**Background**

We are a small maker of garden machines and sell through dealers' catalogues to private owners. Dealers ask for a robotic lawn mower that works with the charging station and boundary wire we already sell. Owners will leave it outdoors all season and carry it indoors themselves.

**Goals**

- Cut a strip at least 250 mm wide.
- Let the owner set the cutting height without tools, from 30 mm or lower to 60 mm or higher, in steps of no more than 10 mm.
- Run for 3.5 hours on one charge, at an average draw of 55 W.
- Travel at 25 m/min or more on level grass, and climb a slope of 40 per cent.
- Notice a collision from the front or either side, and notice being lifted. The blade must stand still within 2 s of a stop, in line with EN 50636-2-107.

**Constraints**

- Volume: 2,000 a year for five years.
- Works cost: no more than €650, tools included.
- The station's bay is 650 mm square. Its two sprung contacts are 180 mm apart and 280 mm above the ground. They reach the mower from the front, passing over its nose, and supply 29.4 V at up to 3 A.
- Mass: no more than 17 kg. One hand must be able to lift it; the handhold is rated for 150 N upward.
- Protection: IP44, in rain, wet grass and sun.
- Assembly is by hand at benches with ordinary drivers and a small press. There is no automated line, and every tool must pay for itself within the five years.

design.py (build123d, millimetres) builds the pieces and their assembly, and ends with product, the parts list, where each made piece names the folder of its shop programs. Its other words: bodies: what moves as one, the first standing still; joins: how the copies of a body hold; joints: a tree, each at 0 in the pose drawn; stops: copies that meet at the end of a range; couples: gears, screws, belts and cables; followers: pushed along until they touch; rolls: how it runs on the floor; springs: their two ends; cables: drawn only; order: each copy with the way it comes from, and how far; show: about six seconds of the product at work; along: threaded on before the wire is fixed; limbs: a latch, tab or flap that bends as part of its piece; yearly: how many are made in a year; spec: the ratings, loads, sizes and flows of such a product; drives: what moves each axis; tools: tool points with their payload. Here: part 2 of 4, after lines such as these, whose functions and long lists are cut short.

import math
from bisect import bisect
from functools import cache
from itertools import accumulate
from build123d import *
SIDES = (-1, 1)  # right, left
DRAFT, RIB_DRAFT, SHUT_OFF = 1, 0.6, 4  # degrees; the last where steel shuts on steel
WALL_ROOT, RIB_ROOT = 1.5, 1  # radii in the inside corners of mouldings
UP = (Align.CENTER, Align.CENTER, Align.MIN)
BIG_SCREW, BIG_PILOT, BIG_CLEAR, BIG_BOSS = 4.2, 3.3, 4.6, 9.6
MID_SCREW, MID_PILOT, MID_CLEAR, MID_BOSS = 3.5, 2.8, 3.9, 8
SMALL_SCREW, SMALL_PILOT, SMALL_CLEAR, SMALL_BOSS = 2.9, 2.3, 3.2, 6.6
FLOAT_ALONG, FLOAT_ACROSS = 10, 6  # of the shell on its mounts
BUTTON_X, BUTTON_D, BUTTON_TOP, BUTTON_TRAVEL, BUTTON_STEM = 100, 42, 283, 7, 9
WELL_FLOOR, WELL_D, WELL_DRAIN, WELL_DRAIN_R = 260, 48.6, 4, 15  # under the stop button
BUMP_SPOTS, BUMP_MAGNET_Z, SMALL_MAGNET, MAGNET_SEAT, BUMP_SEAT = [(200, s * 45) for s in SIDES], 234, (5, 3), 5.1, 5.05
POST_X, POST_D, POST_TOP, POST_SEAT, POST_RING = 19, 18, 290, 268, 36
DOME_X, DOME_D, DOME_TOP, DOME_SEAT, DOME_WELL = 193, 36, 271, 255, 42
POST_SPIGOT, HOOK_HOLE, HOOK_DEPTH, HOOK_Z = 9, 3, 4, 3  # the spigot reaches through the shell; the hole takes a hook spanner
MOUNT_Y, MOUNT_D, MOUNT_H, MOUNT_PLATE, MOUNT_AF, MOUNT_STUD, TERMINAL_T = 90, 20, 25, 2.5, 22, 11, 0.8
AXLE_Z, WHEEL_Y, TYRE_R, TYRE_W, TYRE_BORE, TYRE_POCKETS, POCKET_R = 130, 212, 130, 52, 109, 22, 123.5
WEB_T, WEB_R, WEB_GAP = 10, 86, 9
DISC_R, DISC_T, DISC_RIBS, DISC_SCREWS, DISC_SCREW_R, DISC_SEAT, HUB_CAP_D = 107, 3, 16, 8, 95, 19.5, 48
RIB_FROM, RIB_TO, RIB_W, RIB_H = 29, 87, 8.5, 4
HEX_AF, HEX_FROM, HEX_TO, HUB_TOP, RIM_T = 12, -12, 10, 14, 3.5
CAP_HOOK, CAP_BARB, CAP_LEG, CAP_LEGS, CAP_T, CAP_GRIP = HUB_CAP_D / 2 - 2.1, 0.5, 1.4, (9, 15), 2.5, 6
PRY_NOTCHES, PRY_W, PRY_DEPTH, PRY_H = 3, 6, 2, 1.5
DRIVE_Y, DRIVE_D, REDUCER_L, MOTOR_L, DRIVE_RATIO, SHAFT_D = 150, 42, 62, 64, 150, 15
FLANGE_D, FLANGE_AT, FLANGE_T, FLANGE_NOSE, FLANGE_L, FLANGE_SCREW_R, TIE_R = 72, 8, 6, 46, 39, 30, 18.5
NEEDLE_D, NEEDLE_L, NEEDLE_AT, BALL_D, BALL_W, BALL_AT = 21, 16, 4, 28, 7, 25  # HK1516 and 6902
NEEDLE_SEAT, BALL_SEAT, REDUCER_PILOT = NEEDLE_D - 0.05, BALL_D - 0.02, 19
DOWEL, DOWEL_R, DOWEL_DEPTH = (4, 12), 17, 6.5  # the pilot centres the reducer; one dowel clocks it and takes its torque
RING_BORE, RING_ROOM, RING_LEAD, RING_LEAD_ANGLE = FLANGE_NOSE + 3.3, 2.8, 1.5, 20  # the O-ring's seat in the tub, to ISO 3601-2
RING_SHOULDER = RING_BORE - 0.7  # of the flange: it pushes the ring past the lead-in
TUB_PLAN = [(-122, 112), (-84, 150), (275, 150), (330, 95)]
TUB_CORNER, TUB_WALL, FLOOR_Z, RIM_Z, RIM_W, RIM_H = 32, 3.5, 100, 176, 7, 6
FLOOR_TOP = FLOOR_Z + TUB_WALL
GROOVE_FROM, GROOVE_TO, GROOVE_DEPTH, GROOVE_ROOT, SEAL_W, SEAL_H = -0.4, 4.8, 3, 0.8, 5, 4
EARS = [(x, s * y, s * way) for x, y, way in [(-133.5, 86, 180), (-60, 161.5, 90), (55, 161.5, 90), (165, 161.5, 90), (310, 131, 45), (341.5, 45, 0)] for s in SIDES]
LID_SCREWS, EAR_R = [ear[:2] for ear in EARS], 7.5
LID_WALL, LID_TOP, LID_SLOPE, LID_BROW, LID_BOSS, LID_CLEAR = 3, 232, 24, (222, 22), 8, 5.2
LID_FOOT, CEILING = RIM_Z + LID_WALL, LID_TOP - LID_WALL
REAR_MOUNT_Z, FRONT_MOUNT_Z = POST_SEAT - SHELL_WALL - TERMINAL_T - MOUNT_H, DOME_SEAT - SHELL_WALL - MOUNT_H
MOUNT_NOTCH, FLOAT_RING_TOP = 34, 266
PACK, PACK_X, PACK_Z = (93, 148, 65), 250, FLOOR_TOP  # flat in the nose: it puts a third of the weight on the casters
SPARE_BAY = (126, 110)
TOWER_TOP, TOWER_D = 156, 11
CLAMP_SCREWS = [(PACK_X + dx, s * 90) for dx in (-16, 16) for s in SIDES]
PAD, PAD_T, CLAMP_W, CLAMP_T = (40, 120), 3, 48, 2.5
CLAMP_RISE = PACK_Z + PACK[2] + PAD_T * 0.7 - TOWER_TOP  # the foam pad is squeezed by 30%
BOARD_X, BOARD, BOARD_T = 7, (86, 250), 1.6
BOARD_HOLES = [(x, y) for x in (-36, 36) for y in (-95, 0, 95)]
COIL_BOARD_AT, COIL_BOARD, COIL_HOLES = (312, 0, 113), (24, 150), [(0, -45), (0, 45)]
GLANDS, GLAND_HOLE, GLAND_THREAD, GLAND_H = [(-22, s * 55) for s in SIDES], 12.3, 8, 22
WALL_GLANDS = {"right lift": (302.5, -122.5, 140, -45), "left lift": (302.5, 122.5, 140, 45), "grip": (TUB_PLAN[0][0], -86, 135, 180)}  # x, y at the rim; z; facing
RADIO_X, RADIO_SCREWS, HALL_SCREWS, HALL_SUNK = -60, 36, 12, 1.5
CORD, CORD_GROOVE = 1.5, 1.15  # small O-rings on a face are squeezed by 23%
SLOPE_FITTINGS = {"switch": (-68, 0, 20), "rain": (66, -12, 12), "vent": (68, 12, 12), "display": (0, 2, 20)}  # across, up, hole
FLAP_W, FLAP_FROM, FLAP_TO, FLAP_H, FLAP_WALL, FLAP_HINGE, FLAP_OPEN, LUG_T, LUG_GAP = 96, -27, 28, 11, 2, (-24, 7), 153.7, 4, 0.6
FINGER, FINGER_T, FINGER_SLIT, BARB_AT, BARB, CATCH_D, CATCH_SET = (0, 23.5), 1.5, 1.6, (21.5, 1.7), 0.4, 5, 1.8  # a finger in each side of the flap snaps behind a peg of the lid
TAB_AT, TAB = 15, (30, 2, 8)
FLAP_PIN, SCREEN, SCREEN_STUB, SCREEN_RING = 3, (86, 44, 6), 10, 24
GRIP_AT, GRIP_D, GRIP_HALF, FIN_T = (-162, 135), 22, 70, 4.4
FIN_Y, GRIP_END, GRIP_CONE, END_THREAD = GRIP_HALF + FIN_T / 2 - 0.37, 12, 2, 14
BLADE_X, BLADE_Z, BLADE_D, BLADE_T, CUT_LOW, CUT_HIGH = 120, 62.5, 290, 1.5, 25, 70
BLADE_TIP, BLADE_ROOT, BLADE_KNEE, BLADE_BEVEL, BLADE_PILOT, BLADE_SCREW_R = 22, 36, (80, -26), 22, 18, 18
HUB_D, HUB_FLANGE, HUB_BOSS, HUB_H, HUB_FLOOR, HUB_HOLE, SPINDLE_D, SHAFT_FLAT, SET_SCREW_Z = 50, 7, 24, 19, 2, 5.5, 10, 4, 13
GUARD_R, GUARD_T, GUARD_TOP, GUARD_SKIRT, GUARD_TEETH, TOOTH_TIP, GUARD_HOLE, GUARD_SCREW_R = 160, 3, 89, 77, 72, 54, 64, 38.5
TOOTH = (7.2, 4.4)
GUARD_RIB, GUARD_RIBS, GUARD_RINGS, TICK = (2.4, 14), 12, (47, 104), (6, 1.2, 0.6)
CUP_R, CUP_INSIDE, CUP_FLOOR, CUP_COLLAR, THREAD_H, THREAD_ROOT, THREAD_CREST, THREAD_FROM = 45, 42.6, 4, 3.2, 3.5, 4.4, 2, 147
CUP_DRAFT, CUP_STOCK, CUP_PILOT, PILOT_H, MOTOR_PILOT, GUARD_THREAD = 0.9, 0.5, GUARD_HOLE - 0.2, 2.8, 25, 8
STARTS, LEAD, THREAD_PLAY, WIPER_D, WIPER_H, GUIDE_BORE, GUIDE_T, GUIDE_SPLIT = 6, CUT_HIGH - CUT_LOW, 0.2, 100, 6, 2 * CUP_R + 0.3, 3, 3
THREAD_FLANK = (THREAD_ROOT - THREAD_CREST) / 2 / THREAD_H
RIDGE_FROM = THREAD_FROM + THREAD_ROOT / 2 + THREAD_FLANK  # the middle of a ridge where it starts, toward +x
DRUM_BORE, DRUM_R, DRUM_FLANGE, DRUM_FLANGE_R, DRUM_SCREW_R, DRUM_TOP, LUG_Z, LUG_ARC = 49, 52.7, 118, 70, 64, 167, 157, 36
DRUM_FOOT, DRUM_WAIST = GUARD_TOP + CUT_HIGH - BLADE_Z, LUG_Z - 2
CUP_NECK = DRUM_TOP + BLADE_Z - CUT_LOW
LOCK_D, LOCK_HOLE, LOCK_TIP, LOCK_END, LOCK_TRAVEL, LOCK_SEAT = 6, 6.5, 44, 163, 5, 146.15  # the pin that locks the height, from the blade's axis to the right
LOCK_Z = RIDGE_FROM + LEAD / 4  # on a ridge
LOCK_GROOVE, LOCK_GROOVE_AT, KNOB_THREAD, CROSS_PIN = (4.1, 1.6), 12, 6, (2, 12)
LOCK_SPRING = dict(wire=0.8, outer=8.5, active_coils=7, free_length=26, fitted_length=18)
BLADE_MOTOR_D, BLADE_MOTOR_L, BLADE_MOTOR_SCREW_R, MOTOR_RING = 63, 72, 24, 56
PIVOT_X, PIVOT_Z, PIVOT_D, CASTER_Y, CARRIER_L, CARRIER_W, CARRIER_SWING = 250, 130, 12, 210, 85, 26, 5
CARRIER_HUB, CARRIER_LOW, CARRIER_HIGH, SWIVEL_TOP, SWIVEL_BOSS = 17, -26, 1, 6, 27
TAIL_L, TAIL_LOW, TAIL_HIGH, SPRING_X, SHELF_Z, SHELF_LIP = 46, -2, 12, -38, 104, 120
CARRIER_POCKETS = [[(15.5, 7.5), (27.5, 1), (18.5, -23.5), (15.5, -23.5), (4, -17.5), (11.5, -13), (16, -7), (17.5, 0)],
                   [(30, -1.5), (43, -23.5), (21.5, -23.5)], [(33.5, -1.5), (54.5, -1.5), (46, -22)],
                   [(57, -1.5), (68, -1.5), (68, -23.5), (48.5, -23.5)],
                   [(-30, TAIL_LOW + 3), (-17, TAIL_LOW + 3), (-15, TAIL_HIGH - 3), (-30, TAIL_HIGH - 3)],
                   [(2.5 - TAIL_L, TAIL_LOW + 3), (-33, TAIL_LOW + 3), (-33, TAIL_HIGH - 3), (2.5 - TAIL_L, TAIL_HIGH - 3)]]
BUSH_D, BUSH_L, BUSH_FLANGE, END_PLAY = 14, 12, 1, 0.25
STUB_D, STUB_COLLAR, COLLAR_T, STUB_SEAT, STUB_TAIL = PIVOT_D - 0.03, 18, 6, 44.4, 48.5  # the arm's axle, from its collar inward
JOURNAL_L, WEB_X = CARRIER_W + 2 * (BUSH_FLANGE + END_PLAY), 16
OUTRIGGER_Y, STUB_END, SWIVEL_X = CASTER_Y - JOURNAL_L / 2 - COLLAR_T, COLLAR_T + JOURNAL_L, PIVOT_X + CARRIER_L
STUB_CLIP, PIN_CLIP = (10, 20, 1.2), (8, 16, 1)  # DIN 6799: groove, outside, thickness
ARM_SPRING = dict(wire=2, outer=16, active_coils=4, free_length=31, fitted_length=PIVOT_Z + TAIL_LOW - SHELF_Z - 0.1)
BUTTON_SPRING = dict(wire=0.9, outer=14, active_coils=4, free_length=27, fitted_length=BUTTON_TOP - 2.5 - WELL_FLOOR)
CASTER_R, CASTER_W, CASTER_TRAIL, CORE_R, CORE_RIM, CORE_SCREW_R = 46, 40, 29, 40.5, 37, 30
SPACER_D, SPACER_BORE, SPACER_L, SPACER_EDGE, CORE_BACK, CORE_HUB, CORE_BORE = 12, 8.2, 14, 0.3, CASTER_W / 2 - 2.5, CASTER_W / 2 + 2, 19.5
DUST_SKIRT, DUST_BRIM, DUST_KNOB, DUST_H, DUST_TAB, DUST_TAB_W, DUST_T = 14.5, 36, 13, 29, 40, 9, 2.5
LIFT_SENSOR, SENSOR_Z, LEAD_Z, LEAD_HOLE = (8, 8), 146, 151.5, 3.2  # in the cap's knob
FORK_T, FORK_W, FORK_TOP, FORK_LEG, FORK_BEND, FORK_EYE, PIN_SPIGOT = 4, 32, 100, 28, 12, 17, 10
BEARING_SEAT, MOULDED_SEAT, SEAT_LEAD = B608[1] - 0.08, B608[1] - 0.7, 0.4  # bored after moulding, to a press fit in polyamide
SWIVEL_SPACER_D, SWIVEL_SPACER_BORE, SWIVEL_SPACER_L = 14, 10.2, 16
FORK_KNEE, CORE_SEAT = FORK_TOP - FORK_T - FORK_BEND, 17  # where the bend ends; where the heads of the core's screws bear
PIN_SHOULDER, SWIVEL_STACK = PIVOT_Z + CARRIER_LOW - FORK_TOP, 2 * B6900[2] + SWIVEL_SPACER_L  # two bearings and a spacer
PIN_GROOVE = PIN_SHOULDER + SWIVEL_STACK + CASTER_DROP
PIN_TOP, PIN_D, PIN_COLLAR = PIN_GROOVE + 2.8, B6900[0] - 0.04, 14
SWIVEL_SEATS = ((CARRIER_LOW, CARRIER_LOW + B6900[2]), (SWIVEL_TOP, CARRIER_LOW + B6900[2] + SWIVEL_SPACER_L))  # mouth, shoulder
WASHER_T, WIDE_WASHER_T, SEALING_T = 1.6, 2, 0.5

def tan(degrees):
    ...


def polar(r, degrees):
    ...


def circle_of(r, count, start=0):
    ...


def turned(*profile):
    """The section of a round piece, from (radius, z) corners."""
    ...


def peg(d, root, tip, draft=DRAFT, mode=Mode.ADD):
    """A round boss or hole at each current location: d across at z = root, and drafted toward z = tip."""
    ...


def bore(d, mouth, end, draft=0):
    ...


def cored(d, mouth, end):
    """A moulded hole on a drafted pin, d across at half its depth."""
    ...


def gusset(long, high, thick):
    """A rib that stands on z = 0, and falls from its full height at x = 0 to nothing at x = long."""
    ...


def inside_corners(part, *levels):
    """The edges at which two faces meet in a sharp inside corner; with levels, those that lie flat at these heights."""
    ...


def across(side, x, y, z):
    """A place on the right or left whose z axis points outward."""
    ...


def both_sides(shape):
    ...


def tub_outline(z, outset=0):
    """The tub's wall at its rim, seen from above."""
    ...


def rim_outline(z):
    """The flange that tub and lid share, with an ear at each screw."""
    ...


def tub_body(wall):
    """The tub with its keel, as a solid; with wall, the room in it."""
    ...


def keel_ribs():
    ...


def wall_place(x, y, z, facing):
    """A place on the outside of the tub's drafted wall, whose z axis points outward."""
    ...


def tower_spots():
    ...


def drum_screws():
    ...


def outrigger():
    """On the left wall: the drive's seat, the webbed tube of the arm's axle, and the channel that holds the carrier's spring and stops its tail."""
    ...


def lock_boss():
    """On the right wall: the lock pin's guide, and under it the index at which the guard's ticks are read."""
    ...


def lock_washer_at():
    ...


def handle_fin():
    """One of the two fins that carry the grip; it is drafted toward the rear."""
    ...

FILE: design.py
def make_tub(drilled=True):
    with BuildPart() as tub:
        add(tub_body(0))
        extrude(rim_outline(RIM_Z), RIM_H, dir=(0, 0, -1), taper=DRAFT)
        fillet(inside_corners(tub, RIM_Z - RIM_H), WALL_ROOT)
        with Locations(*LID_SCREWS):
            peg(BIG_BOSS, RIM_Z - RIM_H, RIM_Z - 17)
        add([*both_sides(outrigger()), lock_boss(), keel_ribs()])
        with Locations(*[(0, s * FIN_Y) for s in SIDES]):
            add(handle_fin())
        roots = inside_corners(tub).filter_by(lambda e: e.length > 40 and abs((e % 0.5).Z) > 0.9)
        fillet(roots.filter_by(lambda e: abs(abs((e @ 0.5).Y) - FIN_Y) < FIN_T or abs((e @ 0.5).X - PIVOT_X) < WEB_X + 2), RIB_ROOT)  # of fins and webs
        add(tub_body(TUB_WALL), mode=Mode.SUBTRACT)
        # seal groove and lid screws
        extrude(tub_outline(RIM_Z, GROOVE_TO) - tub_outline(RIM_Z, GROOVE_FROM), GROOVE_DEPTH, dir=(0, 0, -1), mode=Mode.SUBTRACT)
        fillet(inside_corners(tub, RIM_Z - GROOVE_DEPTH), GROOVE_ROOT)
        with Locations(*LID_SCREWS):
            cored(BIG_PILOT, RIM_Z, RIM_Z - 14.5)
        # floor ribs, and the fences of the battery and of the bay for a second pack
        with BuildSketch(Plane.XY.offset(FLOOR_TOP)):
            with Locations((BLADE_X, 0)):
                with Locations(Rot(0, 0, -90) * Pos(DRUM_SCREW_R + 34, 0)):
                    Rectangle(62, 2.4)
            with Locations((PACK_X, 0)):
                with GridLocations(PACK[0] + 3.4, 0, 2, 1):
                    Rectangle(2.4, PACK[1] + 30)
                with GridLocations(0, PACK[1] + 3.4, 1, 2):
                    Rectangle(PACK[0] + 3.4, 2.4)
            with Locations((SPARE_BAY[0] - PACK[1] / 2 - 2, SPARE_BAY[1] + 14), (SPARE_BAY[0] + PACK[1] / 2 + 2, SPARE_BAY[1] + 14)):
                Rectangle(2.4, PACK[2] / 2)
            with Locations((33, 0)):
                Rectangle(2.4, 270)
        extrude(amount=5, taper=DRAFT)
        # ribs that brace the walls behind the arms' axles, and two that stop the lock pin's washer
        wall = TUB_PLAN[1][1] - TUB_WALL
        with BuildSketch(Plane.XY.offset(FLOOR_TOP - 1)):
            with Locations(*[(x, (y + math.copysign(wall + 3, y)) / 2) for x, y in CLAMP_SCREWS]):
                Rectangle(3, wall - abs(CLAMP_SCREWS[0][1]) - 1)
        extrude(amount=PIVOT_Z + 22 - FLOOR_TOP, taper=RIB_DRAFT)
        stop = lock_washer_at() + LOCK_TRAVEL - (LOCK_Z - 6 - FLOOR_TOP) * tan(RIB_DRAFT)
        with BuildSketch(Plane.XY.offset(FLOOR_TOP - 1)):
            with Locations(*[(BLADE_X + s * 6.6, -stop) for s in SIDES]):
                Rectangle(3.2, wall + 1 - stop, align=(Align.CENTER, Align.MAX))
        extrude(amount=LOCK_Z + 7 - FLOOR_TOP, taper=RIB_DRAFT)
        # collar of the height drum
        with Locations((BLADE_X, 0)):
            peg(2 * DRUM_R + 8.8, FLOOR_TOP, DRUM_FLANGE)
            with Locations(*drum_screws()):
                peg(BIG_BOSS, FLOOR_TOP, DRUM_FLANGE)
                cored(BIG_PILOT, DRUM_FLANGE, FLOOR_TOP)
            bore(2 * DRUM_R + 0.6, DRUM_FLANGE, FLOOR_Z, RIB_DRAFT)
            bore(2 * DRUM_R + 5.6, DRUM_FLANGE, DRUM_FLANGE - 1.6)
        # towers of board and battery clamp, cored from below
        with Locations(*tower_spots()):
            peg(TOWER_D + 1, FLOOR_TOP, TOWER_TOP)
            bore(TOWER_D - 3.6, FLOOR_Z, TOWER_TOP - 15, DRAFT)
        with Locations(*tower_spots()[:len(BOARD_HOLES)]):
            cored(SMALL_PILOT, TOWER_TOP, TOWER_TOP - 12)
        with Locations(*CLAMP_SCREWS):
            cored(BIG_PILOT, TOWER_TOP, TOWER_TOP - 12.5)
        with Locations(*[(COIL_BOARD_AT[0] + x, y) for x, y in COIL_HOLES]):
            peg(SMALL_BOSS + 0.4, FLOOR_TOP, COIL_BOARD_AT[2])
            cored(SMALL_PILOT, COIL_BOARD_AT[2], FLOOR_TOP)
        fillet(inside_corners(tub, FLOOR_TOP), RIB_ROOT)
        # openings in the side walls
        inside = TUB_PLAN[1][1] - 2 * TUB_WALL
        with Locations(*[across(s, 0, 0, AXLE_Z) for s in SIDES]):
            seat = DRIVE_Y + FLANGE_AT
            bore(FLANGE_NOSE + 0.5, seat, inside, RIB_DRAFT)
            bore(RING_BORE, seat, seat - RING_LEAD - RING_ROOM)
            bore(RING_BORE + 2 * RING_LEAD * tan(RING_LEAD_ANGLE), seat, seat - RING_LEAD, RING_LEAD_ANGLE)
            with PolarLocations(FLANGE_SCREW_R, 4, 45):
                bore(6, seat, seat - 9.5)
        with Locations(*[across(s, PIVOT_X, 0, PIVOT_Z) for s in SIDES]):
            bore(PIVOT_D if drilled else PIVOT_D - 0.5, OUTRIGGER_Y, inside, 0 if drilled else RIB_DRAFT)
            bore(PIVOT_D + 2.25, OUTRIGGER_Y, OUTRIGGER_Y - 2.2)
        with Locations(across(-1, BLADE_X, 0, LOCK_Z)):
            bore(LOCK_D + 0.1 if drilled else LOCK_D - 0.5, LOCK_END, inside, 0 if drilled else RIB_DRAFT)
            bore(LOCK_D + 0.9, LOCK_END, LOCK_END - 1.5, 20)
        if drilled:
            with Locations(across(1, GRIP_AT[0], 0, GRIP_AT[1])):
                bore(6.6, FIN_Y + FIN_T, -FIN_Y - FIN_T)
            with Locations(*[wall_place(*spot) for spot in WALL_GLANDS.values()]):
                bore(GLAND_HOLE, 1, -TUB_WALL - 1)
    return tub.part


def make_grip():
    with BuildPart() as grip:
        r, end = GRIP_D / 2, GRIP_END / 2
        revolve(turned((0, -GRIP_HALF), (end, -GRIP_HALF), (r, GRIP_CONE - GRIP_HALF), (r, GRIP_HALF - GRIP_CONE), (end, GRIP_HALF), (0, GRIP_HALF)), Axis.Z)
        for s in SIDES:
            bore(6, s * GRIP_HALF, s * (GRIP_HALF - END_THREAD))  # M6
            bore(5, s * GRIP_HALF, s * (GRIP_HALF - END_THREAD - 3))
    return grip.part


def lid_seal():
    """A sponge cord, laid in the tub's groove with its ends glued."""
    middle = (GROOVE_FROM + GROOVE_TO) / 2
    with BuildPart() as seal:
        extrude(tub_outline(0, middle + SEAL_W / 2) - tub_outline(0, middle - SEAL_W / 2), SEAL_H, dir=(0, 0, 1))
        fillet(seal.edges().group_by(Axis.Z)[0], GROOVE_ROOT)
    return seal.part


def rear_slope():
    """The middle of the lid's rear face: x to the right, y up the slope, z outward."""
    rise = (LID_TOP - LID_FOOT) / 2
    out = polar(1, 180 - LID_SLOPE)
    return Plane((TUB_PLAN[0][0] + rise * tan(LID_SLOPE), 0, LID_FOOT + rise), (0, -1, 0), (out[0], 0, out[1]))


def flap_hinge():
    return rear_slope().from_local_coords((0, *FLAP_HINGE))


def lid_dome(wall):
    inset, (brow, fall) = wall / math.cos(math.radians(LID_SLOPE)), LID_BROW
    with BuildPart() as dome:
        extrude(tub_outline(LID_FOOT, -inset), LID_TOP - LID_FOOT - wall, dir=(0, 0, 1), taper=LID_SLOPE)
        split(bisect_by=Plane(Pos(brow, 0, LID_TOP) * Rot(0, fall, 0)).offset(-wall), keep=Keep.BOTTOM)
        if wall:
            top, nose = dome.faces().filter_by(lambda f: f.normal_at().Z > 0.8)
            fillet([e for e in (*top.edges(), *nose.edges()) if (e in top.edges()) != (e in nose.edges())], WALL_ROOT)
        with BuildSketch(Plane.XY.offset(FRONT_MOUNT_Z - wall)):  # the front mounts stand in notches that drain to the sides
            with Locations(*[(DOME_X, s * (MOUNT_Y + 30)) for s in SIDES]):
                SlotCenterToCenter(60, MOUNT_NOTCH + 2 * wall, rotation=90)
        extrude(amount=LID_TOP - FRONT_MOUNT_Z + wall + 1, taper=-5, mode=Mode.SUBTRACT)
        if wall:
            extrude(tub_outline(LID_FOOT, -inset), wall, dir=(0, 0, -1))
    return dome.part


def mount_spots():
    return [(x, s * MOUNT_Y, z) for x, z in ((POST_X, REAR_MOUNT_Z), (DOME_X, FRONT_MOUNT_Z)) for s in SIDES]


def module_seats():
    """The ends of the bosses that carry the two Hall switches and the radio module."""
    halls = [(x, y + s * HALL_SCREWS, CEILING - LID_BOSS + HALL_SUNK) for x, y in BUMP_SPOTS for s in SIDES]
    return halls + [(RADIO_X, s * RADIO_SCREWS, CEILING - LID_BOSS) for s in SIDES]


def float_ring():
    """The gusseted fence round the button's well that ends the shell's float, from the top of the lid."""
    r, high = WELL_D / 2, FLOAT_RING_TOP - LID_TOP
    with BuildPart() as fence:
        with BuildSketch():
            RectangleRounded(2 * (r + FLOAT_ALONG + 3.1), 2 * (r + FLOAT_ACROSS + 3.1), r + 3.1)
        extrude(amount=high, taper=RIB_DRAFT)
        for turn, reach, apart in ((0, FLOAT_ALONG, FLOAT_ACROSS), (90, FLOAT_ACROSS, FLOAT_ALONG)):
            with Locations(*[Rot(0, 0, turn + a) * Pos(r + reach + 1, s * apart) for a in (0, 180) for s in SIDES]):
                add(gusset(20, high - 3, 2.6))
        with BuildSketch():
            RectangleRounded(2 * (r + FLOAT_ALONG - 0.26), 2 * (r + FLOAT_ACROSS - 0.26), r - 0.26)
        extrude(amount=high, taper=-RIB_DRAFT, mode=Mode.SUBTRACT)
        with BuildSketch():  # its drain
            with Locations(Pos(-FLOAT_ALONG, FLOAT_ACROSS) * Rot(0, 0, 135) * Pos(r + 1.5, 0)):
                Rectangle(8, 5)
        extrude(amount=high + 1, taper=-DRAFT, mode=Mode.SUBTRACT)
    return fence.part


def slope_fittings():
    """What stands on the lid's rear face: the flap's lugs and catch pegs, and two fins that keep the screen from turning."""
    slope, hinge, side = rear_slope(), flap_hinge(), FLAP_W / 2 + LUG_GAP
    barb, fin = slope.from_local_coords((0, *BARB_AT)), slope.from_local_coords((0, -8, SCREEN[2] - 1))
    with BuildPart() as fittings:
        with BuildSketch(Plane.XY.offset(RIM_Z)):
            with Locations(*[(hinge.X + 5, s * (side + LUG_T / 2)) for s in SIDES]):
                RectangleRounded(19, LUG_T, 1)
        extrude(amount=hinge.Z + 4.5 - RIM_Z, taper=RIB_DRAFT)
        with Locations(*[(barb.X - CATCH_SET, s * (side + CATCH_D / 2)) for s in SIDES]):
            peg(CATCH_D + 2 * 16 * tan(RIB_DRAFT), barb.Z - 16, barb.Z + 3, RIB_DRAFT)
        with BuildSketch(Plane.XY.offset(fin.Z - 16)):
            with Locations(*[(fin.X + 4, s * (SCREEN[0] / 2 + 1.1)) for s in SIDES]):
                Rectangle(8, 2.1)
        extrude(amount=16, taper=RIB_DRAFT)
    return fittings.part


def make_lid(drilled=True):
    hinge = flap_hinge()
    with BuildPart() as lid:
        extrude(rim_outline(RIM_Z), LID_WALL, dir=(0, 0, 1))
        add(lid_dome(0))
        fillet(inside_corners(lid, LID_FOOT, FRONT_MOUNT_Z), WALL_ROOT)
        add(slope_fittings())
        with Locations(*[Pos(x, y, LID_FOOT) * Rot(0, 0, way) * Pos(-15, s * 5.6) for x, y, way in EARS for s in SIDES]):
            add(gusset(17.5, 7, 1.8))
        add(lid_dome(LID_WALL), mode=Mode.SUBTRACT)
        with Locations(*LID_SCREWS):
            bore(LID_CLEAR, LID_FOOT, RIM_Z)
        for x, y, z in mount_spots():
            with Locations((x, y)):
                peg(13, min(CEILING, z - LID_WALL), z - 14)
                if z > LID_TOP:
                    peg(15, LID_TOP, z)
                bore(7, z, z - 11.5)
        with Locations((BUTTON_X, 0, LID_TOP)):
            add(float_ring())
        with BuildSketch(Plane.XY.offset(CEILING)):
            with Locations(*BUMP_SPOTS):
                RectangleRounded(16, 16, 1.5)
        extrude(amount=HALL_SUNK, mode=Mode.SUBTRACT)
        for x, y, z in module_seats():
            with Locations((x, y)):
                peg(SMALL_BOSS, CEILING, z)
                cored(SMALL_PILOT, z, z + 7.5)
        for level in (LID_TOP, CEILING):
            fillet(inside_corners(lid, level), RIB_ROOT)
        if drilled:
            with Locations(*GLANDS, (BUTTON_X, 0)):
                bore(GLAND_HOLE, LID_TOP, CEILING)
            for u, v, d in SLOPE_FITTINGS.values():
                with Locations(rear_slope().location * Pos(u, v)):
                    bore(d + 0.25, 1, -LID_WALL - 1)
            with Locations(*[across(s, hinge.X, FLAP_W / 2, hinge.Z) for s in SIDES]):
                bore(FLAP_PIN, 0, LUG_T + 1)
    return lid.part


def flap_outline(inset):
    with BuildSketch() as outline:
        with Locations((0, (FLAP_FROM + FLAP_TO) / 2)):
            RectangleRounded(FLAP_W - 2 * inset, FLAP_TO - FLAP_FROM - 2 * inset, 3 - inset)
    return outline.sketch


def flap_relief():
    """What the flap's sides leave free, so that they swing clear of the lid."""
    v, n = FLAP_HINGE
    with BuildPart() as wedge:
        with BuildSketch(Plane.YZ):
            Polygon((FLAP_FROM - 1, 0), (v + 8, 0), (v - 1.5, n - 3.5), (FLAP_FROM - 1, n - 1), align=None)
        extrude(amount=FLAP_W, both=True)
    return wedge.part


def make_flap(drilled=True):
    """A shallow tray over the display, open along its hinge. It snaps shut, and lies open on the lid's flange by its weight."""
    side, (root, tip) = FLAP_W / 2, FINGER
    with BuildPart() as flap:
        extrude(flap_outline(0), FLAP_H, taper=DRAFT)
        with BuildSketch(Plane.XY.offset(FLAP_H)):
            with Locations((0, TAB_AT)):
                SlotOverall(*TAB[:2])
        extrude(amount=TAB[2], taper=DRAFT)
        fillet(inside_corners(flap), RIB_ROOT)
        extrude(flap_outline(FLAP_WALL), FLAP_H - FLAP_WALL, taper=DRAFT, mode=Mode.SUBTRACT)
        fillet(inside_corners(flap, FLAP_H - FLAP_WALL), RIB_ROOT)
        with Locations((0, FLAP_FROM, 0)):
            Box(FLAP_W - 2 * FLAP_WALL - 1, 8, FLAP_H - FLAP_WALL, align=UP, mode=Mode.SUBTRACT)
        add(flap_relief(), mode=Mode.SUBTRACT)
        with BuildSketch():  # slits that free the fingers
            for s in SIDES:
                inner = side - FINGER_T
                slit = [(inner - FINGER_SLIT, root), (inner, root), (inner, tip), (side + 1, tip), (side + 1, tip + FINGER_SLIT), (inner - FINGER_SLIT, tip + FINGER_SLIT)]
                Polygon(*[(s * u, v) for u, v in slit][::s], align=None)
        extrude(amount=FLAP_H + 1, dir=(0, 0, 1), taper=DRAFT, mode=Mode.SUBTRACT)
        with Locations(*[Pos(s * (side - 0.1), *BARB_AT) * Rot(0, 90 * s, 0) for s in SIDES]):
            Cone(BARB_AT[1] - 0.1, 0.4, LUG_GAP + BARB + 0.1, align=UP)
        if drilled:
            with Locations(Pos(0, *FLAP_HINGE) * Rot(0, 90, 0)):
                bore(FLAP_PIN + 0.2, FLAP_W, -FLAP_W)
    return flap.part


def clamp_body(wall):
    """The battery clamp as a solid, a bridge with a low foot at each end; with wall, the room under it."""
    foot, bridge = abs(CLAMP_SCREWS[0][1]) + 8 + wall, PACK[1] / 2 + 4
    half = [(foot, -2 * wall), (foot, CLAMP_T - wall), (bridge + 4 - wall, CLAMP_T - wall), (bridge - wall, CLAMP_RISE + CLAMP_T - wall)]
    with BuildPart() as body:
        with BuildSketch(Plane.YZ) as section:
            Polygon(*half, *[(-y, z) for y, z in half[::-1]], align=None)
            fillet(section.vertices().group_by(Axis.Y)[-1], RIB_ROOT + CLAMP_T - wall)
            fillet(section.vertices().filter_by(lambda v: abs(v.X) < foot - 1).group_by(Axis.Y)[0], RIB_ROOT + wall)
        extrude(amount=CLAMP_W / 2 + wall, both=True)
    return body.part


def make_battery_clamp():
    with BuildPart() as clamp:
        add(clamp_body(0))
        with BuildSketch(Plane.XY.offset(CLAMP_RISE + CLAMP_T)):
            with GridLocations(20, 0, 3, 1):
                Rectangle(2, PACK[1] - 2)
            with GridLocations(0, 36, 1, 5):
                Rectangle(40, 2)
        extrude(amount=6, taper=DRAFT)
        fillet(inside_corners(clamp), RIB_ROOT)
        add(clamp_body(CLAMP_T), mode=Mode.SUBTRACT)
        with Locations(*[(x - PACK_X, y) for x, y in CLAMP_SCREWS]):
            bore(BIG_CLEAR, CLAMP_T, 0)
    return clamp.part


def make_battery_pad():
    with BuildPart() as pad:
        Box(*PAD, PAD_T, align=UP)
    return pad.part


def bare_board(size, holes):
    with BuildPart() as board:
        with BuildSketch():
            RectangleRounded(*size, 3)
            with Locations(*holes):
                Circle(SMALL_CLEAR / 2, mode=Mode.SUBTRACT)
        extrude(amount=BOARD_T)
    return board.part


def make_main_board():
    return bare_board(BOARD, BOARD_HOLES)


def make_coil_board():
    return bare_board(COIL_BOARD, COIL_HOLES)


# ---------------------------------------------------------------- drive wheels

def make_tyre():
    """A solid band on a central web; the pockets of its two shoulders are staggered."""
    side, web = TYRE_W / 2, WEB_T / 2
    half = [(WEB_R, web - WALL_ROOT - 0.3), (WEB_R + WALL_ROOT + 0.3, web), (TYRE_BORE, web), (TYRE_BORE + 1, side - 4), (TYRE_BORE + 4, side), (TYRE_R - 1.5, side), (TYRE_R - 0.4, side - 3)]
    with BuildPart() as tyre:
        revolve(turned(*half, (TYRE_R, 0), *[(r, -z) for r, z in half[::-1]]), Axis.Z)
        with BuildSketch(Plane.YZ.offset(POCKET_R)) as pocket:
            Polygon((-10, 3), (10, 3), (14.5, side + 1), (-14.5, side + 1), align=None)
            fillet(pocket.vertices().group_by(Axis.Y)[0], 7)
        cut = extrude(amount=TYRE_R - POCKET_R + 1, mode=Mode.PRIVATE)
        pitch = 360 / TYRE_POCKETS
        with Locations(*[Rot(0, 0, pitch * k / 2) * Rot(180 * (k % 2), 0, 0) for k in range(2 * TYRE_POCKETS)]):
            add(cut, mode=Mode.SUBTRACT)
        with PolarLocations(DISC_SCREW_R, DISC_SCREWS):
            bore(BIG_BOSS + 0.2, web, -web)
    return tyre.part


def make_rim():
    """The inner half of the wheel, with the hexagon socket."""
    face, back, inner = -WEB_GAP / 2, -WEB_GAP / 2 - RIM_T, 2 - TYRE_W / 2
    with BuildPart() as rim:
        revolve(turned((0, face), (DISC_R, face), (DISC_R - 0.4, inner), (DISC_R - 3.2, inner), (DISC_R - 3.6, back), (0, back)), Axis.Z)
        nose = FLANGE_NOSE / 2 + 1.5  # a collar over the flange's nose keeps grass from the seal
        revolve(turned((nose, back), (nose + 3, back), (nose + 2.6, -32), (nose + 0.4, -32)), Axis.Z)
        revolve(turned((WEB_R - 3.2, face), (WEB_R - 0.2, face), (WEB_R - 0.5, HEX_TO), (WEB_R - 2.9, HEX_TO)), Axis.Z)
        with BuildSketch(Plane.XY.offset(face)):
            with PolarLocations((WEB_R + 8) / 2, 12):
                Rectangle(WEB_R - 12, 2.6)
        extrude(amount=HEX_TO - face - 1, taper=RIB_DRAFT)
        peg(HEX_AF + 10, face, HUB_TOP)
        peg(HEX_AF + 10, back, HEX_FROM + 1)
        fillet(inside_corners(rim, face, back), WALL_ROOT)
        with PolarLocations(DISC_SCREW_R, DISC_SCREWS):
            peg(BIG_BOSS, face, DISC_SEAT - DISC_T, RIB_DRAFT)
            cored(BIG_PILOT, DISC_SEAT - DISC_T, face)
        with BuildSketch(Plane.XY.offset(HEX_TO)):
            RegularPolygon(HEX_AF / 2 + 0.05, 6, major_radius=False)
        extrude(amount=HEX_FROM - HEX_TO, mode=Mode.SUBTRACT)
        bore(6.6, HUB_TOP, HEX_TO)
    return rim.part


def make_wheel_disc():
    face, foot, eye = TYRE_W / 2, WEB_GAP / 2, CAP_HOOK + 0.1
    with BuildPart() as disc:
        revolve(turned((eye + 0.1, face), (DISC_R - 0.4, face), (DISC_R, foot), (DISC_R - DISC_T, foot), (DISC_R - DISC_T - 0.4, face - DISC_T),
                       (eye + 2.2, face - DISC_T), (eye + 2, face - CAP_GRIP), (eye, face - CAP_GRIP)), Axis.Z)
        fillet(disc.edges().group_by(Axis.Z)[-1].sort_by(SortBy.RADIUS)[-1], 2)
        fillet(inside_corners(disc), RIB_ROOT)
        with BuildSketch(Plane.XY.offset(face)):
            with PolarLocations((RIB_FROM + RIB_TO) / 2, DISC_RIBS):
                SlotOverall(RIB_TO - RIB_FROM, RIB_W)
        extrude(amount=RIB_H, taper=18)
        fillet(disc.edges().group_by(Axis.Z)[-1], 2)
        with BuildSketch(Plane.XY.offset(face - DISC_T)):  # the ribs are cored from behind
            with PolarLocations((RIB_FROM + RIB_TO) / 2, DISC_RIBS):
                SlotOverall(RIB_TO - RIB_FROM - 4, RIB_W - 4)
        extrude(amount=RIB_H, taper=15, mode=Mode.SUBTRACT)
        with PolarLocations(DISC_SCREW_R, DISC_SCREWS):
            peg(14.6, face - DISC_T, DISC_SEAT - DISC_T)
            cored(10, face, DISC_SEAT)
            bore(BIG_CLEAR, DISC_SEAT, DISC_SEAT - DISC_T)
    return disc.part


def make_hub_cap():
    """Lies on the disc and snaps through its collar with four legs, whose ramps let it be levered off at a notch."""
    r, leg, grip = HUB_CAP_D / 2, CAP_HOOK, -CAP_GRIP
    barb, (near, far) = leg + 0.1 + CAP_BARB, CAP_LEGS
    with BuildPart() as cap:
        revolve(turned((leg - CAP_LEG, 0), (leg, 0), (leg, grip), (barb, grip - 0.5), (barb, grip - 1), (leg - 0.3, grip - 3.5),
                       (leg - CAP_LEG + 0.2, grip - 3.5)), Axis.Z)
        Box(HUB_CAP_D, 2 * far, 24, mode=Mode.INTERSECT)
        Box(HUB_CAP_D, 2 * near, 24, mode=Mode.SUBTRACT)
        revolve(turned((0, CAP_T + 2), (r - 1.2, CAP_T + 2), (r - 0.1, CAP_T + 0.8), (r, 0), (leg - CAP_LEG - 0.3, 0), (leg - CAP_LEG - 0.5, 2), (0, 2)), Axis.Z)
        with BuildSketch():
            with PolarLocations(r, PRY_NOTCHES):
                Rectangle(2 * PRY_DEPTH, PRY_W)
        extrude(amount=CAP_T + 2, taper=-DRAFT, mode=Mode.SUBTRACT)
        with PolarLocations(r - 2 * PRY_DEPTH + 0.5, PRY_NOTCHES):  # a blade goes under the rim here
            Box(2 * PRY_DEPTH, PRY_W, PRY_H, align=UP, mode=Mode.SUBTRACT)
    return cap.part

def flange_screws():
    return circle_of(FLANGE_SCREW_R, 4, 45)


def dowel_spot():
    return polar(DOWEL_R, 45)


def make_axle_flange():
    """Carries the reducer on its inner face, and the wheel shaft's bearings and seal in its nose."""
    nose, rim, top = FLANGE_NOSE / 2, FLANGE_D / 2, FLANGE_AT + FLANGE_T
    with BuildPart() as flange:
        revolve(turned((REDUCER_PILOT / 2, 0), (nose - 0.8, 0), (nose, 0.8), (nose, FLANGE_AT - RING_LEAD), (RING_SHOULDER / 2, FLANGE_AT - RING_LEAD),
                       (RING_SHOULDER / 2, FLANGE_AT), (rim, FLANGE_AT), (rim, top), (nose, top),
                       (nose, FLANGE_L - 0.8), (nose - 0.8, FLANGE_L), (BALL_SEAT / 2 + 0.5, FLANGE_L), (BALL_SEAT / 2, FLANGE_L - 0.5),
                       (BALL_SEAT / 2, BALL_AT), (NEEDLE_SEAT / 2 + 0.5, BALL_AT), (NEEDLE_SEAT / 2, BALL_AT - 0.5),
                       (NEEDLE_SEAT / 2, NEEDLE_AT), (REDUCER_PILOT / 2, NEEDLE_AT)), Axis.Z)
        with Locations(*flange_screws()):
            bore(5.5, top, FLANGE_AT)
        with PolarLocations(TIE_R, 4):
            bore(3.4, FLANGE_L, 0)
        with Locations(dowel_spot()):
            bore(DOWEL[0], 0, DOWEL_DEPTH)
    return flange.part


# ---------------------------------------------------------------- front suspension and casters


def make_stub_axle():
    """From the inner face of its collar outward. The journal's length sets the arm's end play."""
    r, collar, groove, clip = STUB_D / 2, STUB_COLLAR / 2, STUB_CLIP[0] / 2, STUB_SEAT + STUB_CLIP[2] + 0.05
    with BuildPart() as axle:
        revolve(turned((0, -STUB_TAIL), (r - 0.8, -STUB_TAIL), (r, 0.8 - STUB_TAIL), (r, -clip), (groove, -clip), (groove, -STUB_SEAT), (r, -STUB_SEAT), (r, 0),
                       (collar, 0), (collar, COLLAR_T), (r, COLLAR_T), (r, STUB_END - 0.5), (r - 0.5, STUB_END), (0, STUB_END)), Axis.Z)
        bore(6, STUB_END, STUB_END - END_THREAD)  # M6
        bore(5, STUB_END, STUB_END - END_THREAD - 3)
        with Locations(Pos(0, 0, COLLAR_T / 2) * Rot(0, 90, 0)):
            bore(HOOK_HOLE, collar, collar - HOOK_DEPTH)
    return axle.part


def carrier_half():
    """The left half of the truss, from its middle web outward."""
    half, web, grow = CARRIER_W / 2, 1.5, CARRIER_W / 2 * tan(DRAFT)
    with BuildPart() as truss:
        with BuildSketch(Plane.XZ):
            Circle(CARRIER_HUB)
            Polygon((-7, -15), (15, CARRIER_LOW), (CARRIER_L, CARRIER_LOW), (CARRIER_L, CARRIER_HIGH), (33, CARRIER_HIGH), (9, 14), align=None)
            Polygon((-TAIL_L, TAIL_LOW), (0, TAIL_LOW), (0, TAIL_HIGH), (-TAIL_L, TAIL_HIGH), align=None)
        extrude(amount=half, dir=(0, 1, 0), taper=RIB_DRAFT)
        with BuildSketch(Plane.XZ.offset(-half)):
            for corners in CARRIER_POCKETS:
                Polygon(*corners, align=None)
            with Locations((CARRIER_L - 5, (CARRIER_LOW + CARRIER_HIGH) / 2)):
                Rectangle(19, CARRIER_HIGH - CARRIER_LOW - 5)
        extrude(amount=half - web, dir=(0, -1, 0), taper=RIB_DRAFT, mode=Mode.SUBTRACT)
        inner, outer = BUSH_D / 2 + 3.5, CARRIER_HUB - 2.6
        revolve(turned((inner, half), (outer, half), (outer - grow, web), (inner + grow, web)).rotate(Axis.X, -90), Axis.Y, mode=Mode.SUBTRACT)
        fillet([e for e in inside_corners(truss) if abs((e @ 0).Y - web) + abs((e @ 1).Y - web) < 0.01], RIB_ROOT)
        with BuildSketch(Plane.XZ):  # rib of the swivel boss
            with Locations((CARRIER_L, (CARRIER_LOW + CARRIER_HIGH) / 2)):
                Rectangle(2.6, CARRIER_HIGH - CARRIER_LOW - 2)
        extrude(amount=SWIVEL_BOSS / 2 + 3.7, dir=(0, 1, 0), taper=RIB_DRAFT)
    return truss.part


def bearing_seat(mouth, shoulder, bored):
    """Moulded small; bored to size, with a lead-in."""
    if bored:
        bore(BEARING_SEAT, mouth, shoulder)
        bore(BEARING_SEAT + 2 * SEAT_LEAD, mouth, mouth + math.copysign(SEAT_LEAD, shoulder - mouth), 45)
    else:
        cored(MOULDED_SEAT, mouth, shoulder)


def make_carrier(bored=True):
    """A leading arm: hub, truss and swivel boss; its tail, takes the spring, whose spigot is the bump stop."""
    swing, boss = math.radians(CARRIER_SWING), SWIVEL_BOSS / 2
    spigot = (PIVOT_Z - SHELF_Z + (SPRING_X - 5.5) * math.sin(swing)) / math.cos(swing)
    with BuildPart() as carrier:
        add(both_sides(carrier_half()))
        step = CARRIER_HIGH - 9
        section = turned((0, CARRIER_LOW), (boss + 4, CARRIER_LOW), (boss + 4, CARRIER_LOW + 2.2), (boss + 0.8, CARRIER_LOW + 2.9), (boss + 0.8, step - 0.4), (boss, step),
                         (boss, CARRIER_HIGH - 2.9), (boss + 4, CARRIER_HIGH - 2.2), (boss + 4, CARRIER_HIGH), (boss, CARRIER_HIGH),
                         (boss - (SWIVEL_TOP - CARRIER_HIGH) * tan(RIB_DRAFT), SWIVEL_TOP), (0, SWIVEL_TOP))
        revolve(section.moved(Pos(CARRIER_L, 0)), Axis((CARRIER_L, 0, 0), (0, 0, 1)))
        with Locations((CARRIER_L + boss + 1.7, 0, CARRIER_LOW + 1)):
            Box(4, 2.6, CARRIER_HIGH - CARRIER_LOW - 2, align=UP)
        with Locations((CARRIER_L - DUST_TAB, 0)):  # boss of the cap's screw
            peg(SMALL_BOSS, CARRIER_HIGH - 1, CARRIER_HIGH - 11, 0)
            if bored:
                bore(SMALL_PILOT, CARRIER_HIGH + 1, CARRIER_HIGH - 9)
        with BuildSketch(Plane.XY.offset(TAIL_LOW + 1)):
            with Locations((SPRING_X, 0)):
                Rectangle(11, 3)
                Rectangle(3, 11)
        extrude(amount=-spigot - TAIL_LOW - 1)
        with Locations(*[across(s, 0, 0, 0) for s in SIDES]):
            bore(BUSH_D if bored else BUSH_D - 0.5, CARRIER_W / 2, 0, 0 if bored else RIB_DRAFT)
        with Locations((CARRIER_L, 0)):
            for mouth, shoulder in SWIVEL_SEATS:
                bearing_seat(mouth, shoulder, bored)
                cored(BEARING_SEAT - 2.5, shoulder, CARRIER_LOW + SWIVEL_STACK / 2)
    return carrier.part


def make_swivel_cap(drilled=True):
    """A stepped cap over the carrier's boss, held by one screw in its tab. The lift sensor is potted in its knob."""
    r, brim, knob, step, seat = SWIVEL_BOSS / 2 + 0.1, DUST_BRIM / 2, DUST_KNOB / 2, DUST_SKIRT + DUST_T, LIFT_SENSOR[0] / 2 + 0.1
    with BuildPart() as cap:
        with BuildSketch():  # web between tab and brim
            Rectangle(brim + 2, DUST_TAB_W, align=(Align.MAX, Align.CENTER))
        extrude(amount=DUST_SKIRT, taper=-RIB_DRAFT)
        peg(DUST_BRIM + 2 * DUST_SKIRT * tan(SHUT_OFF), 0, DUST_SKIRT, SHUT_OFF, Mode.INTERSECT)
        revolve(turned((0, 0), (r + DUST_T - 0.3, 0), (r + DUST_T, DUST_SKIRT), (brim, DUST_SKIRT), (brim - 0.05, step), (knob + 0.1, step), (knob - 0.1, DUST_H), (0, DUST_H)), Axis.Z)
        with BuildSketch():
            SlotCenterPoint((-(DUST_TAB + r) / 2, 0), (-DUST_TAB, 0), DUST_TAB_W)
        extrude(amount=DUST_T)
        bore(2 * r + 0.1, 0, DUST_SKIRT, RIB_DRAFT)
        bore(2 * seat + 0.1, DUST_SKIRT, DUST_H - DUST_T, RIB_DRAFT)
        fillet(inside_corners(cap, step, DUST_SKIRT).filter_by(lambda e: e.length > DUST_KNOB and abs(e.radius - r - DUST_T) > 0.1), RIB_ROOT)
        with Locations((-DUST_TAB, 0)):
            bore(SMALL_CLEAR, DUST_T, 0)
        if drilled:
            with Locations(Pos(0, 0, LEAD_Z - PIVOT_Z - CARRIER_HIGH) * Rot(0, -90, 0)):
                bore(LEAD_HOLE, knob + 1, 0)
    return cap.part


def make_swivel_pin():
    """From the fork's top face up; its clip ends the drop, and its top holds the lift magnet."""
    r, spigot, collar, groove, clip = PIN_D / 2, PIN_SPIGOT / 2 - 0.03, PIN_COLLAR / 2, PIN_CLIP[0] / 2, PIN_GROOVE + PIN_CLIP[2] + 0.1
    with BuildPart() as pin:
        revolve(turned((0, -FORK_T), (spigot - 0.5, -FORK_T), (spigot, 0.5 - FORK_T), (spigot, 0), (collar, 0), (collar, PIN_SHOULDER), (r, PIN_SHOULDER),
                       (r, PIN_GROOVE), (groove, PIN_GROOVE), (groove, clip), (r, clip), (r, PIN_TOP - 0.4), (r - 0.4, PIN_TOP), (0, PIN_TOP)), Axis.Z)
        bore(MAGNET_SEAT, PIN_TOP, PIN_TOP - SMALL_MAGNET[1])
    return pin.part


def fork_leg():
    """The leg in (x, z): straight from the bend, then swept back to the eye round the axle."""
    eye, half = (-CASTER_TRAIL, CASTER_R), FORK_W / 2
    with BuildSketch() as leg:
        with Locations(eye):
            Circle(FORK_EYE)
        front, rear = ((eye[0] + x, eye[1] + z) for x, z in (polar(FORK_EYE - 0.1, -20), polar(FORK_EYE - 0.1, 120)))
        Polygon((-half, FORK_KNEE), (-half, FORK_KNEE - 8), rear, front, (half, FORK_KNEE - 17), (half, FORK_KNEE), align=None)
        fillet([v for v in leg.vertices() if abs(abs(v.X) - half) < 0.01 and v.Y < FORK_KNEE - 1], 14)
        with Locations(eye):
            Circle(4.2, mode=Mode.SUBTRACT)
    return leg.sketch


def make_left_fork():
    start = FORK_LEG - FORK_BEND
    with BuildPart() as fork:
        with BuildSketch(Plane.XY.offset(FORK_TOP - FORK_T)):
            Circle(FORK_W / 2)
            Rectangle(FORK_W, start, align=(Align.CENTER, Align.MIN))
            Circle(PIN_SPIGOT / 2, mode=Mode.SUBTRACT)
        extrude(amount=FORK_T)
        with BuildSketch(Plane.XZ.offset(-start)):
            with Locations((0, FORK_TOP - FORK_T / 2)):
                Rectangle(FORK_W, FORK_T)
        revolve(axis=Axis((0, start, FORK_KNEE), (-1, 0, 0)), revolution_arc=90)
        extrude(Plane.XZ.offset(-FORK_LEG) * fork_leg(), FORK_T, dir=(0, 1, 0))
    return fork.part


def make_right_fork():
    with BuildPart() as fork:
        add(make_left_fork())
        mirror(about=Plane.XZ, mode=Mode.REPLACE)
    return fork.part


def bearing_spacer(d, inside, length):
    with BuildPart() as spacer:
        Cylinder(d / 2, length, align=UP)
        chamfer(spacer.edges().filter_by(GeomType.CIRCLE), SPACER_EDGE)
        bore(inside, length, 0)
    return spacer.part


def make_caster_spacer():
    return bearing_spacer(SPACER_D, SPACER_BORE, SPACER_L)


def make_swivel_spacer():
    return bearing_spacer(SWIVEL_SPACER_D, SWIVEL_SPACER_BORE, SWIVEL_SPACER_L)


def caster_core(screwed_into, bored):
    """Half a caster wheel, from the middle outward."""
    face, seat, low = CASTER_W / 2, BEARING_SEAT, SPACER_L / 2
    with BuildPart() as core:
        revolve(turned((seat / 2 - 1.5, CORE_HUB), (seat / 2 + 3, CORE_HUB), (seat / 2 + 3.2, face), (CORE_R - 0.6, face), (CORE_R, face - 0.6), (CORE_R, CORE_BACK),
                       (CORE_RIM, CORE_BACK), (CORE_RIM - 0.3, 0), (CORE_RIM - 2.5, 0), (CORE_RIM - 2.8, CORE_BACK), (seat / 2 + 3, CORE_BACK),
                       (seat / 2 + 2.7, 0), (seat / 2 - 1.3, 0), (seat / 2 - 1.5, low)), Axis.Z)
        fillet(inside_corners(core, CORE_BACK, face), RIB_ROOT)
        bearing_seat(CORE_HUB, low, bored)
        if bored:
            bore(CORE_BORE, low, 0)  # takes the gate away
        with PolarLocations(CORE_SCREW_R, 4):
            peg(MID_BOSS + 1.5, CORE_BACK, 0, RIB_DRAFT)
            if screwed_into:
                cored(MID_PILOT, 0, CORE_BACK)
            else:
                bore(7.2, face, CORE_SEAT)
                cored(MID_CLEAR + 0.1, 0, CORE_SEAT)
    return core.part


def make_outer_core(bored=True):
    return caster_core(False, bored)


def make_inner_core(bored=True):
    return caster_core(True, bored)


def make_caster_tyre():
    side, shoulder = CASTER_W / 2, CASTER_W / 2 - 2.3
    with BuildPart() as tyre:
        with BuildSketch(Plane.XZ):
            with BuildLine():
                half = [(CORE_RIM - 0.3, 0), (CORE_RIM, shoulder - RIB_ROOT), (CORE_RIM + RIB_ROOT, shoulder), (CORE_R, shoulder), (CORE_R, side), (CORE_R + 2, side)]
                Polyline(*[(r, -z) for r, z in half[:0:-1]], *half)
                ThreePointArc(half[-1], (CASTER_R, 0), (half[-1][0], -side))
            make_face()
        revolve(axis=Axis.Z)
    return tyre.part


def coil_spring(sizes):
    with BuildPart() as spring:
        Cylinder(sizes["outer"] / 2, sizes["fitted_length"], align=UP)
        bore(sizes["outer"] - 2 * sizes["wire"], 0, sizes["fitted_length"])
    return spring.part


def make_carrier_spring():
    return coil_spring(ARM_SPRING)


def make_lock_spring():
    return coil_spring(LOCK_SPRING)


def make_button_spring():
    return coil_spring(BUTTON_SPRING)



def blade_arm():
    """Corners of one point of the star; it turns clockwise, seen from above, so its -y edge cuts."""
    tip = math.sqrt((BLADE_D / 2) ** 2 - (BLADE_TIP / 2) ** 2)
    root = BLADE_ROOT * math.sqrt(0.5)
    return [BLADE_KNEE, (tip, -BLADE_TIP / 2), (tip, BLADE_TIP / 2), (root, root)]


def blade_outline():
    with BuildSketch() as star:
        corners = [Vector(*p).rotate(Axis.Z, 90 * k) for k in range(4) for p in blade_arm()]
        Polygon(*[(p.X, p.Y) for p in corners], align=None)
        fillet([v for v in star.vertices() if math.hypot(v.X, v.Y) < 2 * BLADE_ROOT], 20)
        Circle(BLADE_PILOT / 2 + 0.1, mode=Mode.SUBTRACT)
        with PolarLocations(BLADE_SCREW_R, 4):
            Circle(5.5 / 2, mode=Mode.SUBTRACT)
    return star.sketch


def cutting_edges():
    """Start and end of each ground edge; it runs out of the metal at both ends."""
    knee, tip, _, _ = (Vector(*p) for p in blade_arm())
    inward = (knee - tip).normalized()
    return [[p.rotate(Axis.Z, 90 * k) for p in (knee + inward * 30, tip - inward * 5)] for k in range(4)]


def make_blade():
    with BuildPart() as blade:
        extrude(blade_outline(), BLADE_T)
        for start, end in cutting_edges():
            along = (end - start).normalized()
            with BuildSketch(Plane(start, Vector(0, 0, 1).cross(along), along)):
                run = (BLADE_T + 1) / tan(BLADE_BEVEL)
                Polygon((0, 0), (run, BLADE_T + 1), (-1, BLADE_T + 1), (-1, 0), align=None)
            extrude(amount=(end - start).length, dir=along, mode=Mode.SUBTRACT)
    return blade.part


def make_blade_hub():
    """From the blade's seat: a pilot below, the flange that also slings water off, and the boss on the motor's shaft."""
    pilot, rim, boss = BLADE_PILOT / 2, HUB_D / 2, HUB_BOSS / 2
    with BuildPart() as hub:
        revolve(turned((HUB_HOLE / 2, -BLADE_T), (pilot - 0.4, -BLADE_T), (pilot, 0.4 - BLADE_T), (pilot, 0), (rim, 0), (rim, HUB_FLANGE), (boss, HUB_FLANGE),
                       (boss, HUB_H - 0.5), (boss - 0.5, HUB_H), (SPINDLE_D / 2 + 0.4, HUB_H), (SPINDLE_D / 2, HUB_H - 0.4),
                       (SPINDLE_D / 2, HUB_FLOOR), (HUB_HOLE / 2, HUB_FLOOR)), Axis.Z)
        with PolarLocations(BLADE_SCREW_R, 4):
            bore(5, 0, HUB_FLANGE)  # M5
        with Locations(Pos(0, 0, SET_SCREW_Z) * Rot(0, 90, 0)):
            bore(5, boss, 0)  # M5
    return hub.part


def guard_screws():
    return circle_of(GUARD_SCREW_R, 4, 45)


def make_guard():
    """From its top face down: ribbed shield, skirt and comb. With the lock pin pulled it is the handwheel for the cutting height."""
    skirt, tips, (thick, deep) = GUARD_SKIRT - GUARD_TOP, TOOTH_TIP - GUARD_TOP, GUARD_RIB
    with BuildPart() as guard:
        revolve(turned((GUARD_HOLE / 2, 0), (GUARD_R - 2, 0), (GUARD_R - 0.2, -1.8), (GUARD_R, skirt), (GUARD_R - 3.8, skirt),
                       (GUARD_R - 4, -GUARD_T), (GUARD_HOLE / 2, -GUARD_T)), Axis.Z)
        with BuildSketch(Plane.XY.offset(-GUARD_T)):
            with PolarLocations((GUARD_R - 3 + GUARD_RINGS[0]) / 2, GUARD_RIBS):
                Rectangle(GUARD_R - 3 - GUARD_RINGS[0], thick)
        extrude(amount=-deep, taper=RIB_DRAFT)
        for r in GUARD_RINGS:
            revolve(turned((r - thick / 2, -GUARD_T), (r + thick / 2, -GUARD_T), (r + thick / 2 - 0.2, -GUARD_T - deep), (r - thick / 2 + 0.2, -GUARD_T - deep)), Axis.Z)
        with BuildSketch(Plane.XY.offset(-GUARD_T)):
            with PolarLocations(GUARD_R - 0.4 - TOOTH[0] / 2, GUARD_TEETH):
                Rectangle(*TOOTH)
        extrude(amount=tips + GUARD_T, taper=RIB_DRAFT)
        fillet(inside_corners(guard, -GUARD_T), WALL_ROOT)
        with Locations(*guard_screws()):
            bore(4.5, 0, -GUARD_T)
        with BuildSketch():  # a tick for each step of the height; the long one is both ends of the range
            for k, (_, angle) in enumerate(lock_holes()[:STARTS]):
                with Locations(Rot(0, 0, angle) * Pos(GUARD_R - 3, 0)):
                    Rectangle(TICK[0] * (1 if k else 2), TICK[1], align=(Align.MAX, Align.CENTER))
        extrude(amount=-TICK[2], mode=Mode.SUBTRACT)
    return guard.part


def helical(section, z, arc):
    """A (radius, z) section screwed through an arc of the height thread, starting at +x."""
    path = Helix(LEAD, LEAD * arc / 360, CUP_R, center=(0, 0, z), mode=Mode.PRIVATE)
    return Solid.sweep(turned(*[(r, z + dz) for r, dz in section]).face(), Wire(path.edges()), is_frenet=True)


def lock_holes():
    """Height above the cup's underside, and bearing, of the hole for each cutting height from the highest down. All lie along one ridge."""
    pitch = LEAD / STARTS
    turns = [(BLADE_Z - CUT_HIGH + k * pitch) / LEAD for k in range(STARTS + 1)]
    return [(LOCK_Z - GUARD_TOP + turn * LEAD, 360 * turn - 90) for turn in turns]


def make_motor_cup(machined=True):
    """From its underside up: the guard's pilot, floor, turned sealing band, six-start thread, and the collar that stops it. It is also the motor's heat sink."""
    crest, start, neck, stock = CUP_R + THREAD_H, THREAD_FROM - GUARD_TOP, CUP_NECK - GUARD_TOP, 0 if machined else CUP_STOCK
    top, root, pilot = neck + CUP_COLLAR, RIDGE_FROM - THREAD_FROM, CUP_PILOT / 2
    section = [(CUP_R - 1, -root), (crest, -THREAD_CREST / 2), (crest, THREAD_CREST / 2), (CUP_R - 1, root)]
    low, high = start + root, neck - root - 0.5
    with BuildPart() as ridge:
        add(helical(section, low, (high - low) * 360 / LEAD))
        with Locations(*[Rot(0, 0, (z - low) * 360 / LEAD) * Pos(CUP_R - 0.3, 0, z) * Rot(0, 0, ramp) * Pos(5, 0) for z, ramp in ((low, -25), (high, 25))]):
            Box(10, 26, 12, mode=Mode.SUBTRACT)  # both ends run out in a ramp
    turned_faces = [(pilot - 0.4, -PILOT_H), (pilot, 0.4 - PILOT_H), (pilot, 0), (CUP_R - 1, 0), (CUP_R, 2), (CUP_R, start - 2)]
    cast_faces = [(pilot + stock - 0.15, -PILOT_H), (pilot + stock, -stock), (CUP_R + stock, -stock), (CUP_R + stock, start - 5)]
    with BuildPart() as cup:
        revolve(turned((0, 0), (pilot - 2.4, 0), (pilot - 2.1, -PILOT_H), *(turned_faces if machined else cast_faces), (CUP_R - 0.1, start - 1.5),
                       (CUP_R - 0.1, neck - 0.15), (DRUM_R, neck + 0.13), (DRUM_R - 0.2, top), (0, top)), Axis.Z)
        with PolarLocations(0, STARTS):
            add(ridge.part)
        bore(2 * CUP_INSIDE, top, CUP_FLOOR, CUP_DRAFT)
        fillet(cup.edges().filter_by(GeomType.CIRCLE).filter_by_position(Axis.Z, CUP_FLOOR, CUP_FLOOR), 1.5)
        with Locations(*guard_screws()):
            peg(8.6, CUP_FLOOR, GUARD_THREAD + 6, 3)
            if machined:
                bore(4, 0, GUARD_THREAD)  # M4
                bore(3.3, 0, GUARD_THREAD + 2.5)
            else:
                bore(3.2, -stock, GUARD_THREAD - 1, 3)
        with BuildSketch(Plane.XY.offset(CUP_FLOOR)):  # groove of the motor's O-ring
            Circle((MOTOR_RING + CORD) / 2 + 1.05)
            Circle((MOTOR_RING + CORD) / 2 - 1.05, mode=Mode.SUBTRACT)
        extrude(amount=-CORD_GROOVE, taper=5, mode=Mode.SUBTRACT)
        if machined:
            bore(MOTOR_PILOT + 0.05, CUP_FLOOR, 0)
            with PolarLocations(BLADE_MOTOR_SCREW_R, 4):
                bore(5.5, CUP_FLOOR, 0)
            with Locations(*[Pos(0, 0, z) * Rot(0, 0, angle) * Rot(0, 90, 0) for z, angle in lock_holes()]):
                bore(LOCK_HOLE, crest + 1, CUP_INSIDE - 3)
        else:
            bore(MOTOR_PILOT - 6, CUP_FLOOR, CUP_FLOOR / 2.5, 30)
    return cup.part


def lug_places():
    """Where each of the drum's six thread segments starts, in the gap between two ridges of the cup; the lock pin passes between two of them."""
    pitch, first = LEAD / STARTS, -90 + (360 / STARTS - LUG_ARC) / 2
    z = RIDGE_FROM + pitch / 2 + LEAD * first / 360
    return [Rot(0, 0, first + 360 * k / STARTS) for k in range(STARTS)], z + pitch * round((LUG_Z - z) / pitch) - DRUM_FLANGE


def make_height_drum(drilled=True):
    """From the underside of its flange: a spigot through the floor, and above it the nut of the cup's thread."""
    foot, top, pitch = DRUM_FOOT - DRUM_FLANGE, DRUM_TOP - DRUM_FLANGE, LEAD / STARTS
    shoulder, (places, z) = foot + WIPER_H + GUIDE_T, lug_places()
    half = lambda r: (pitch - THREAD_ROOT) / 2 + (r - CUP_R) * THREAD_FLANK - THREAD_PLAY
    lug = helical([(r, s * half(r)) for r, s in ((CUP_R + 0.4, -1), (DRUM_BORE + 1, -1), (DRUM_BORE + 1, 1), (CUP_R + 0.4, 1))], z, LUG_ARC)
    with BuildPart() as drum:
        revolve(turned((WIPER_D / 2 + 0.06, foot), (DRUM_R - 0.3, foot), (DRUM_R, 0), (DRUM_FLANGE_R, 0), (DRUM_FLANGE_R, 3), (DRUM_R + 0.3, 3), (DRUM_R - 0.2, top),
                       (DRUM_BORE, top), (DRUM_BORE - 0.2, DRUM_WAIST - DRUM_FLANGE), (DRUM_BORE + 0.35, shoulder), (WIPER_D / 2 - 0.03, shoulder)), Axis.Z)
        fillet(inside_corners(drum, 3), WALL_ROOT)
        fillet(inside_corners(drum, 0), RIB_ROOT)  # the O-ring lies in it
        with Locations(*places):
            add(lug)
        with Locations(*drum_screws()):
            bore(BIG_CLEAR, 3, 0)
        if drilled:
            with Locations(across(-1, 0, 0, LOCK_Z - DRUM_FLANGE)):
                bore(LOCK_D + 0.2, DRUM_R + 1, CUP_R)
    return drum.part


def make_guide_ring():
    """Centres the cup just above the wiper. It is split, so that it takes up the size of the moulded bore."""
    with BuildPart() as guide:
        extrude(guide_outline(), GUIDE_T)
    return guide.part


def guide_outline():
    with BuildSketch() as outline:
        Circle(WIPER_D / 2 - 0.05)
        Circle(GUIDE_BORE / 2, mode=Mode.SUBTRACT)
        Rectangle(WIPER_D, GUIDE_SPLIT, align=(Align.MAX, Align.CENTER), mode=Mode.SUBTRACT)
    return outline.sketch


def cross_pin_at():
    """From the lock pin's tip."""
    return lock_washer_at() - WASHER_T - CROSS_PIN[0] / 2 - LOCK_TIP


def make_lock_pin():
    """From its tip outward. Let go, it rides on a ridge of the cup and drops into the next hole."""
    r, end, (groove, wide) = LOCK_D / 2, LOCK_END - LOCK_TIP, LOCK_GROOVE
    seal = end - LOCK_GROOVE_AT
    with BuildPart() as pin:
        revolve(turned((0, 0), (r - 0.5, 0), (r, 0.5), (r, seal - wide), (groove / 2, seal - wide), (groove / 2, seal), (r, seal), (r, end), (0, end)), Axis.Z)
        bore(4, end, end - KNOB_THREAD - 2)  # M4
        bore(3.3, end, end - KNOB_THREAD - 3.5)
        with Locations(Pos(0, 0, cross_pin_at()) * Rot(90, 0, 0)):
            bore(CROSS_PIN[0], r, -r)
    return pin.part
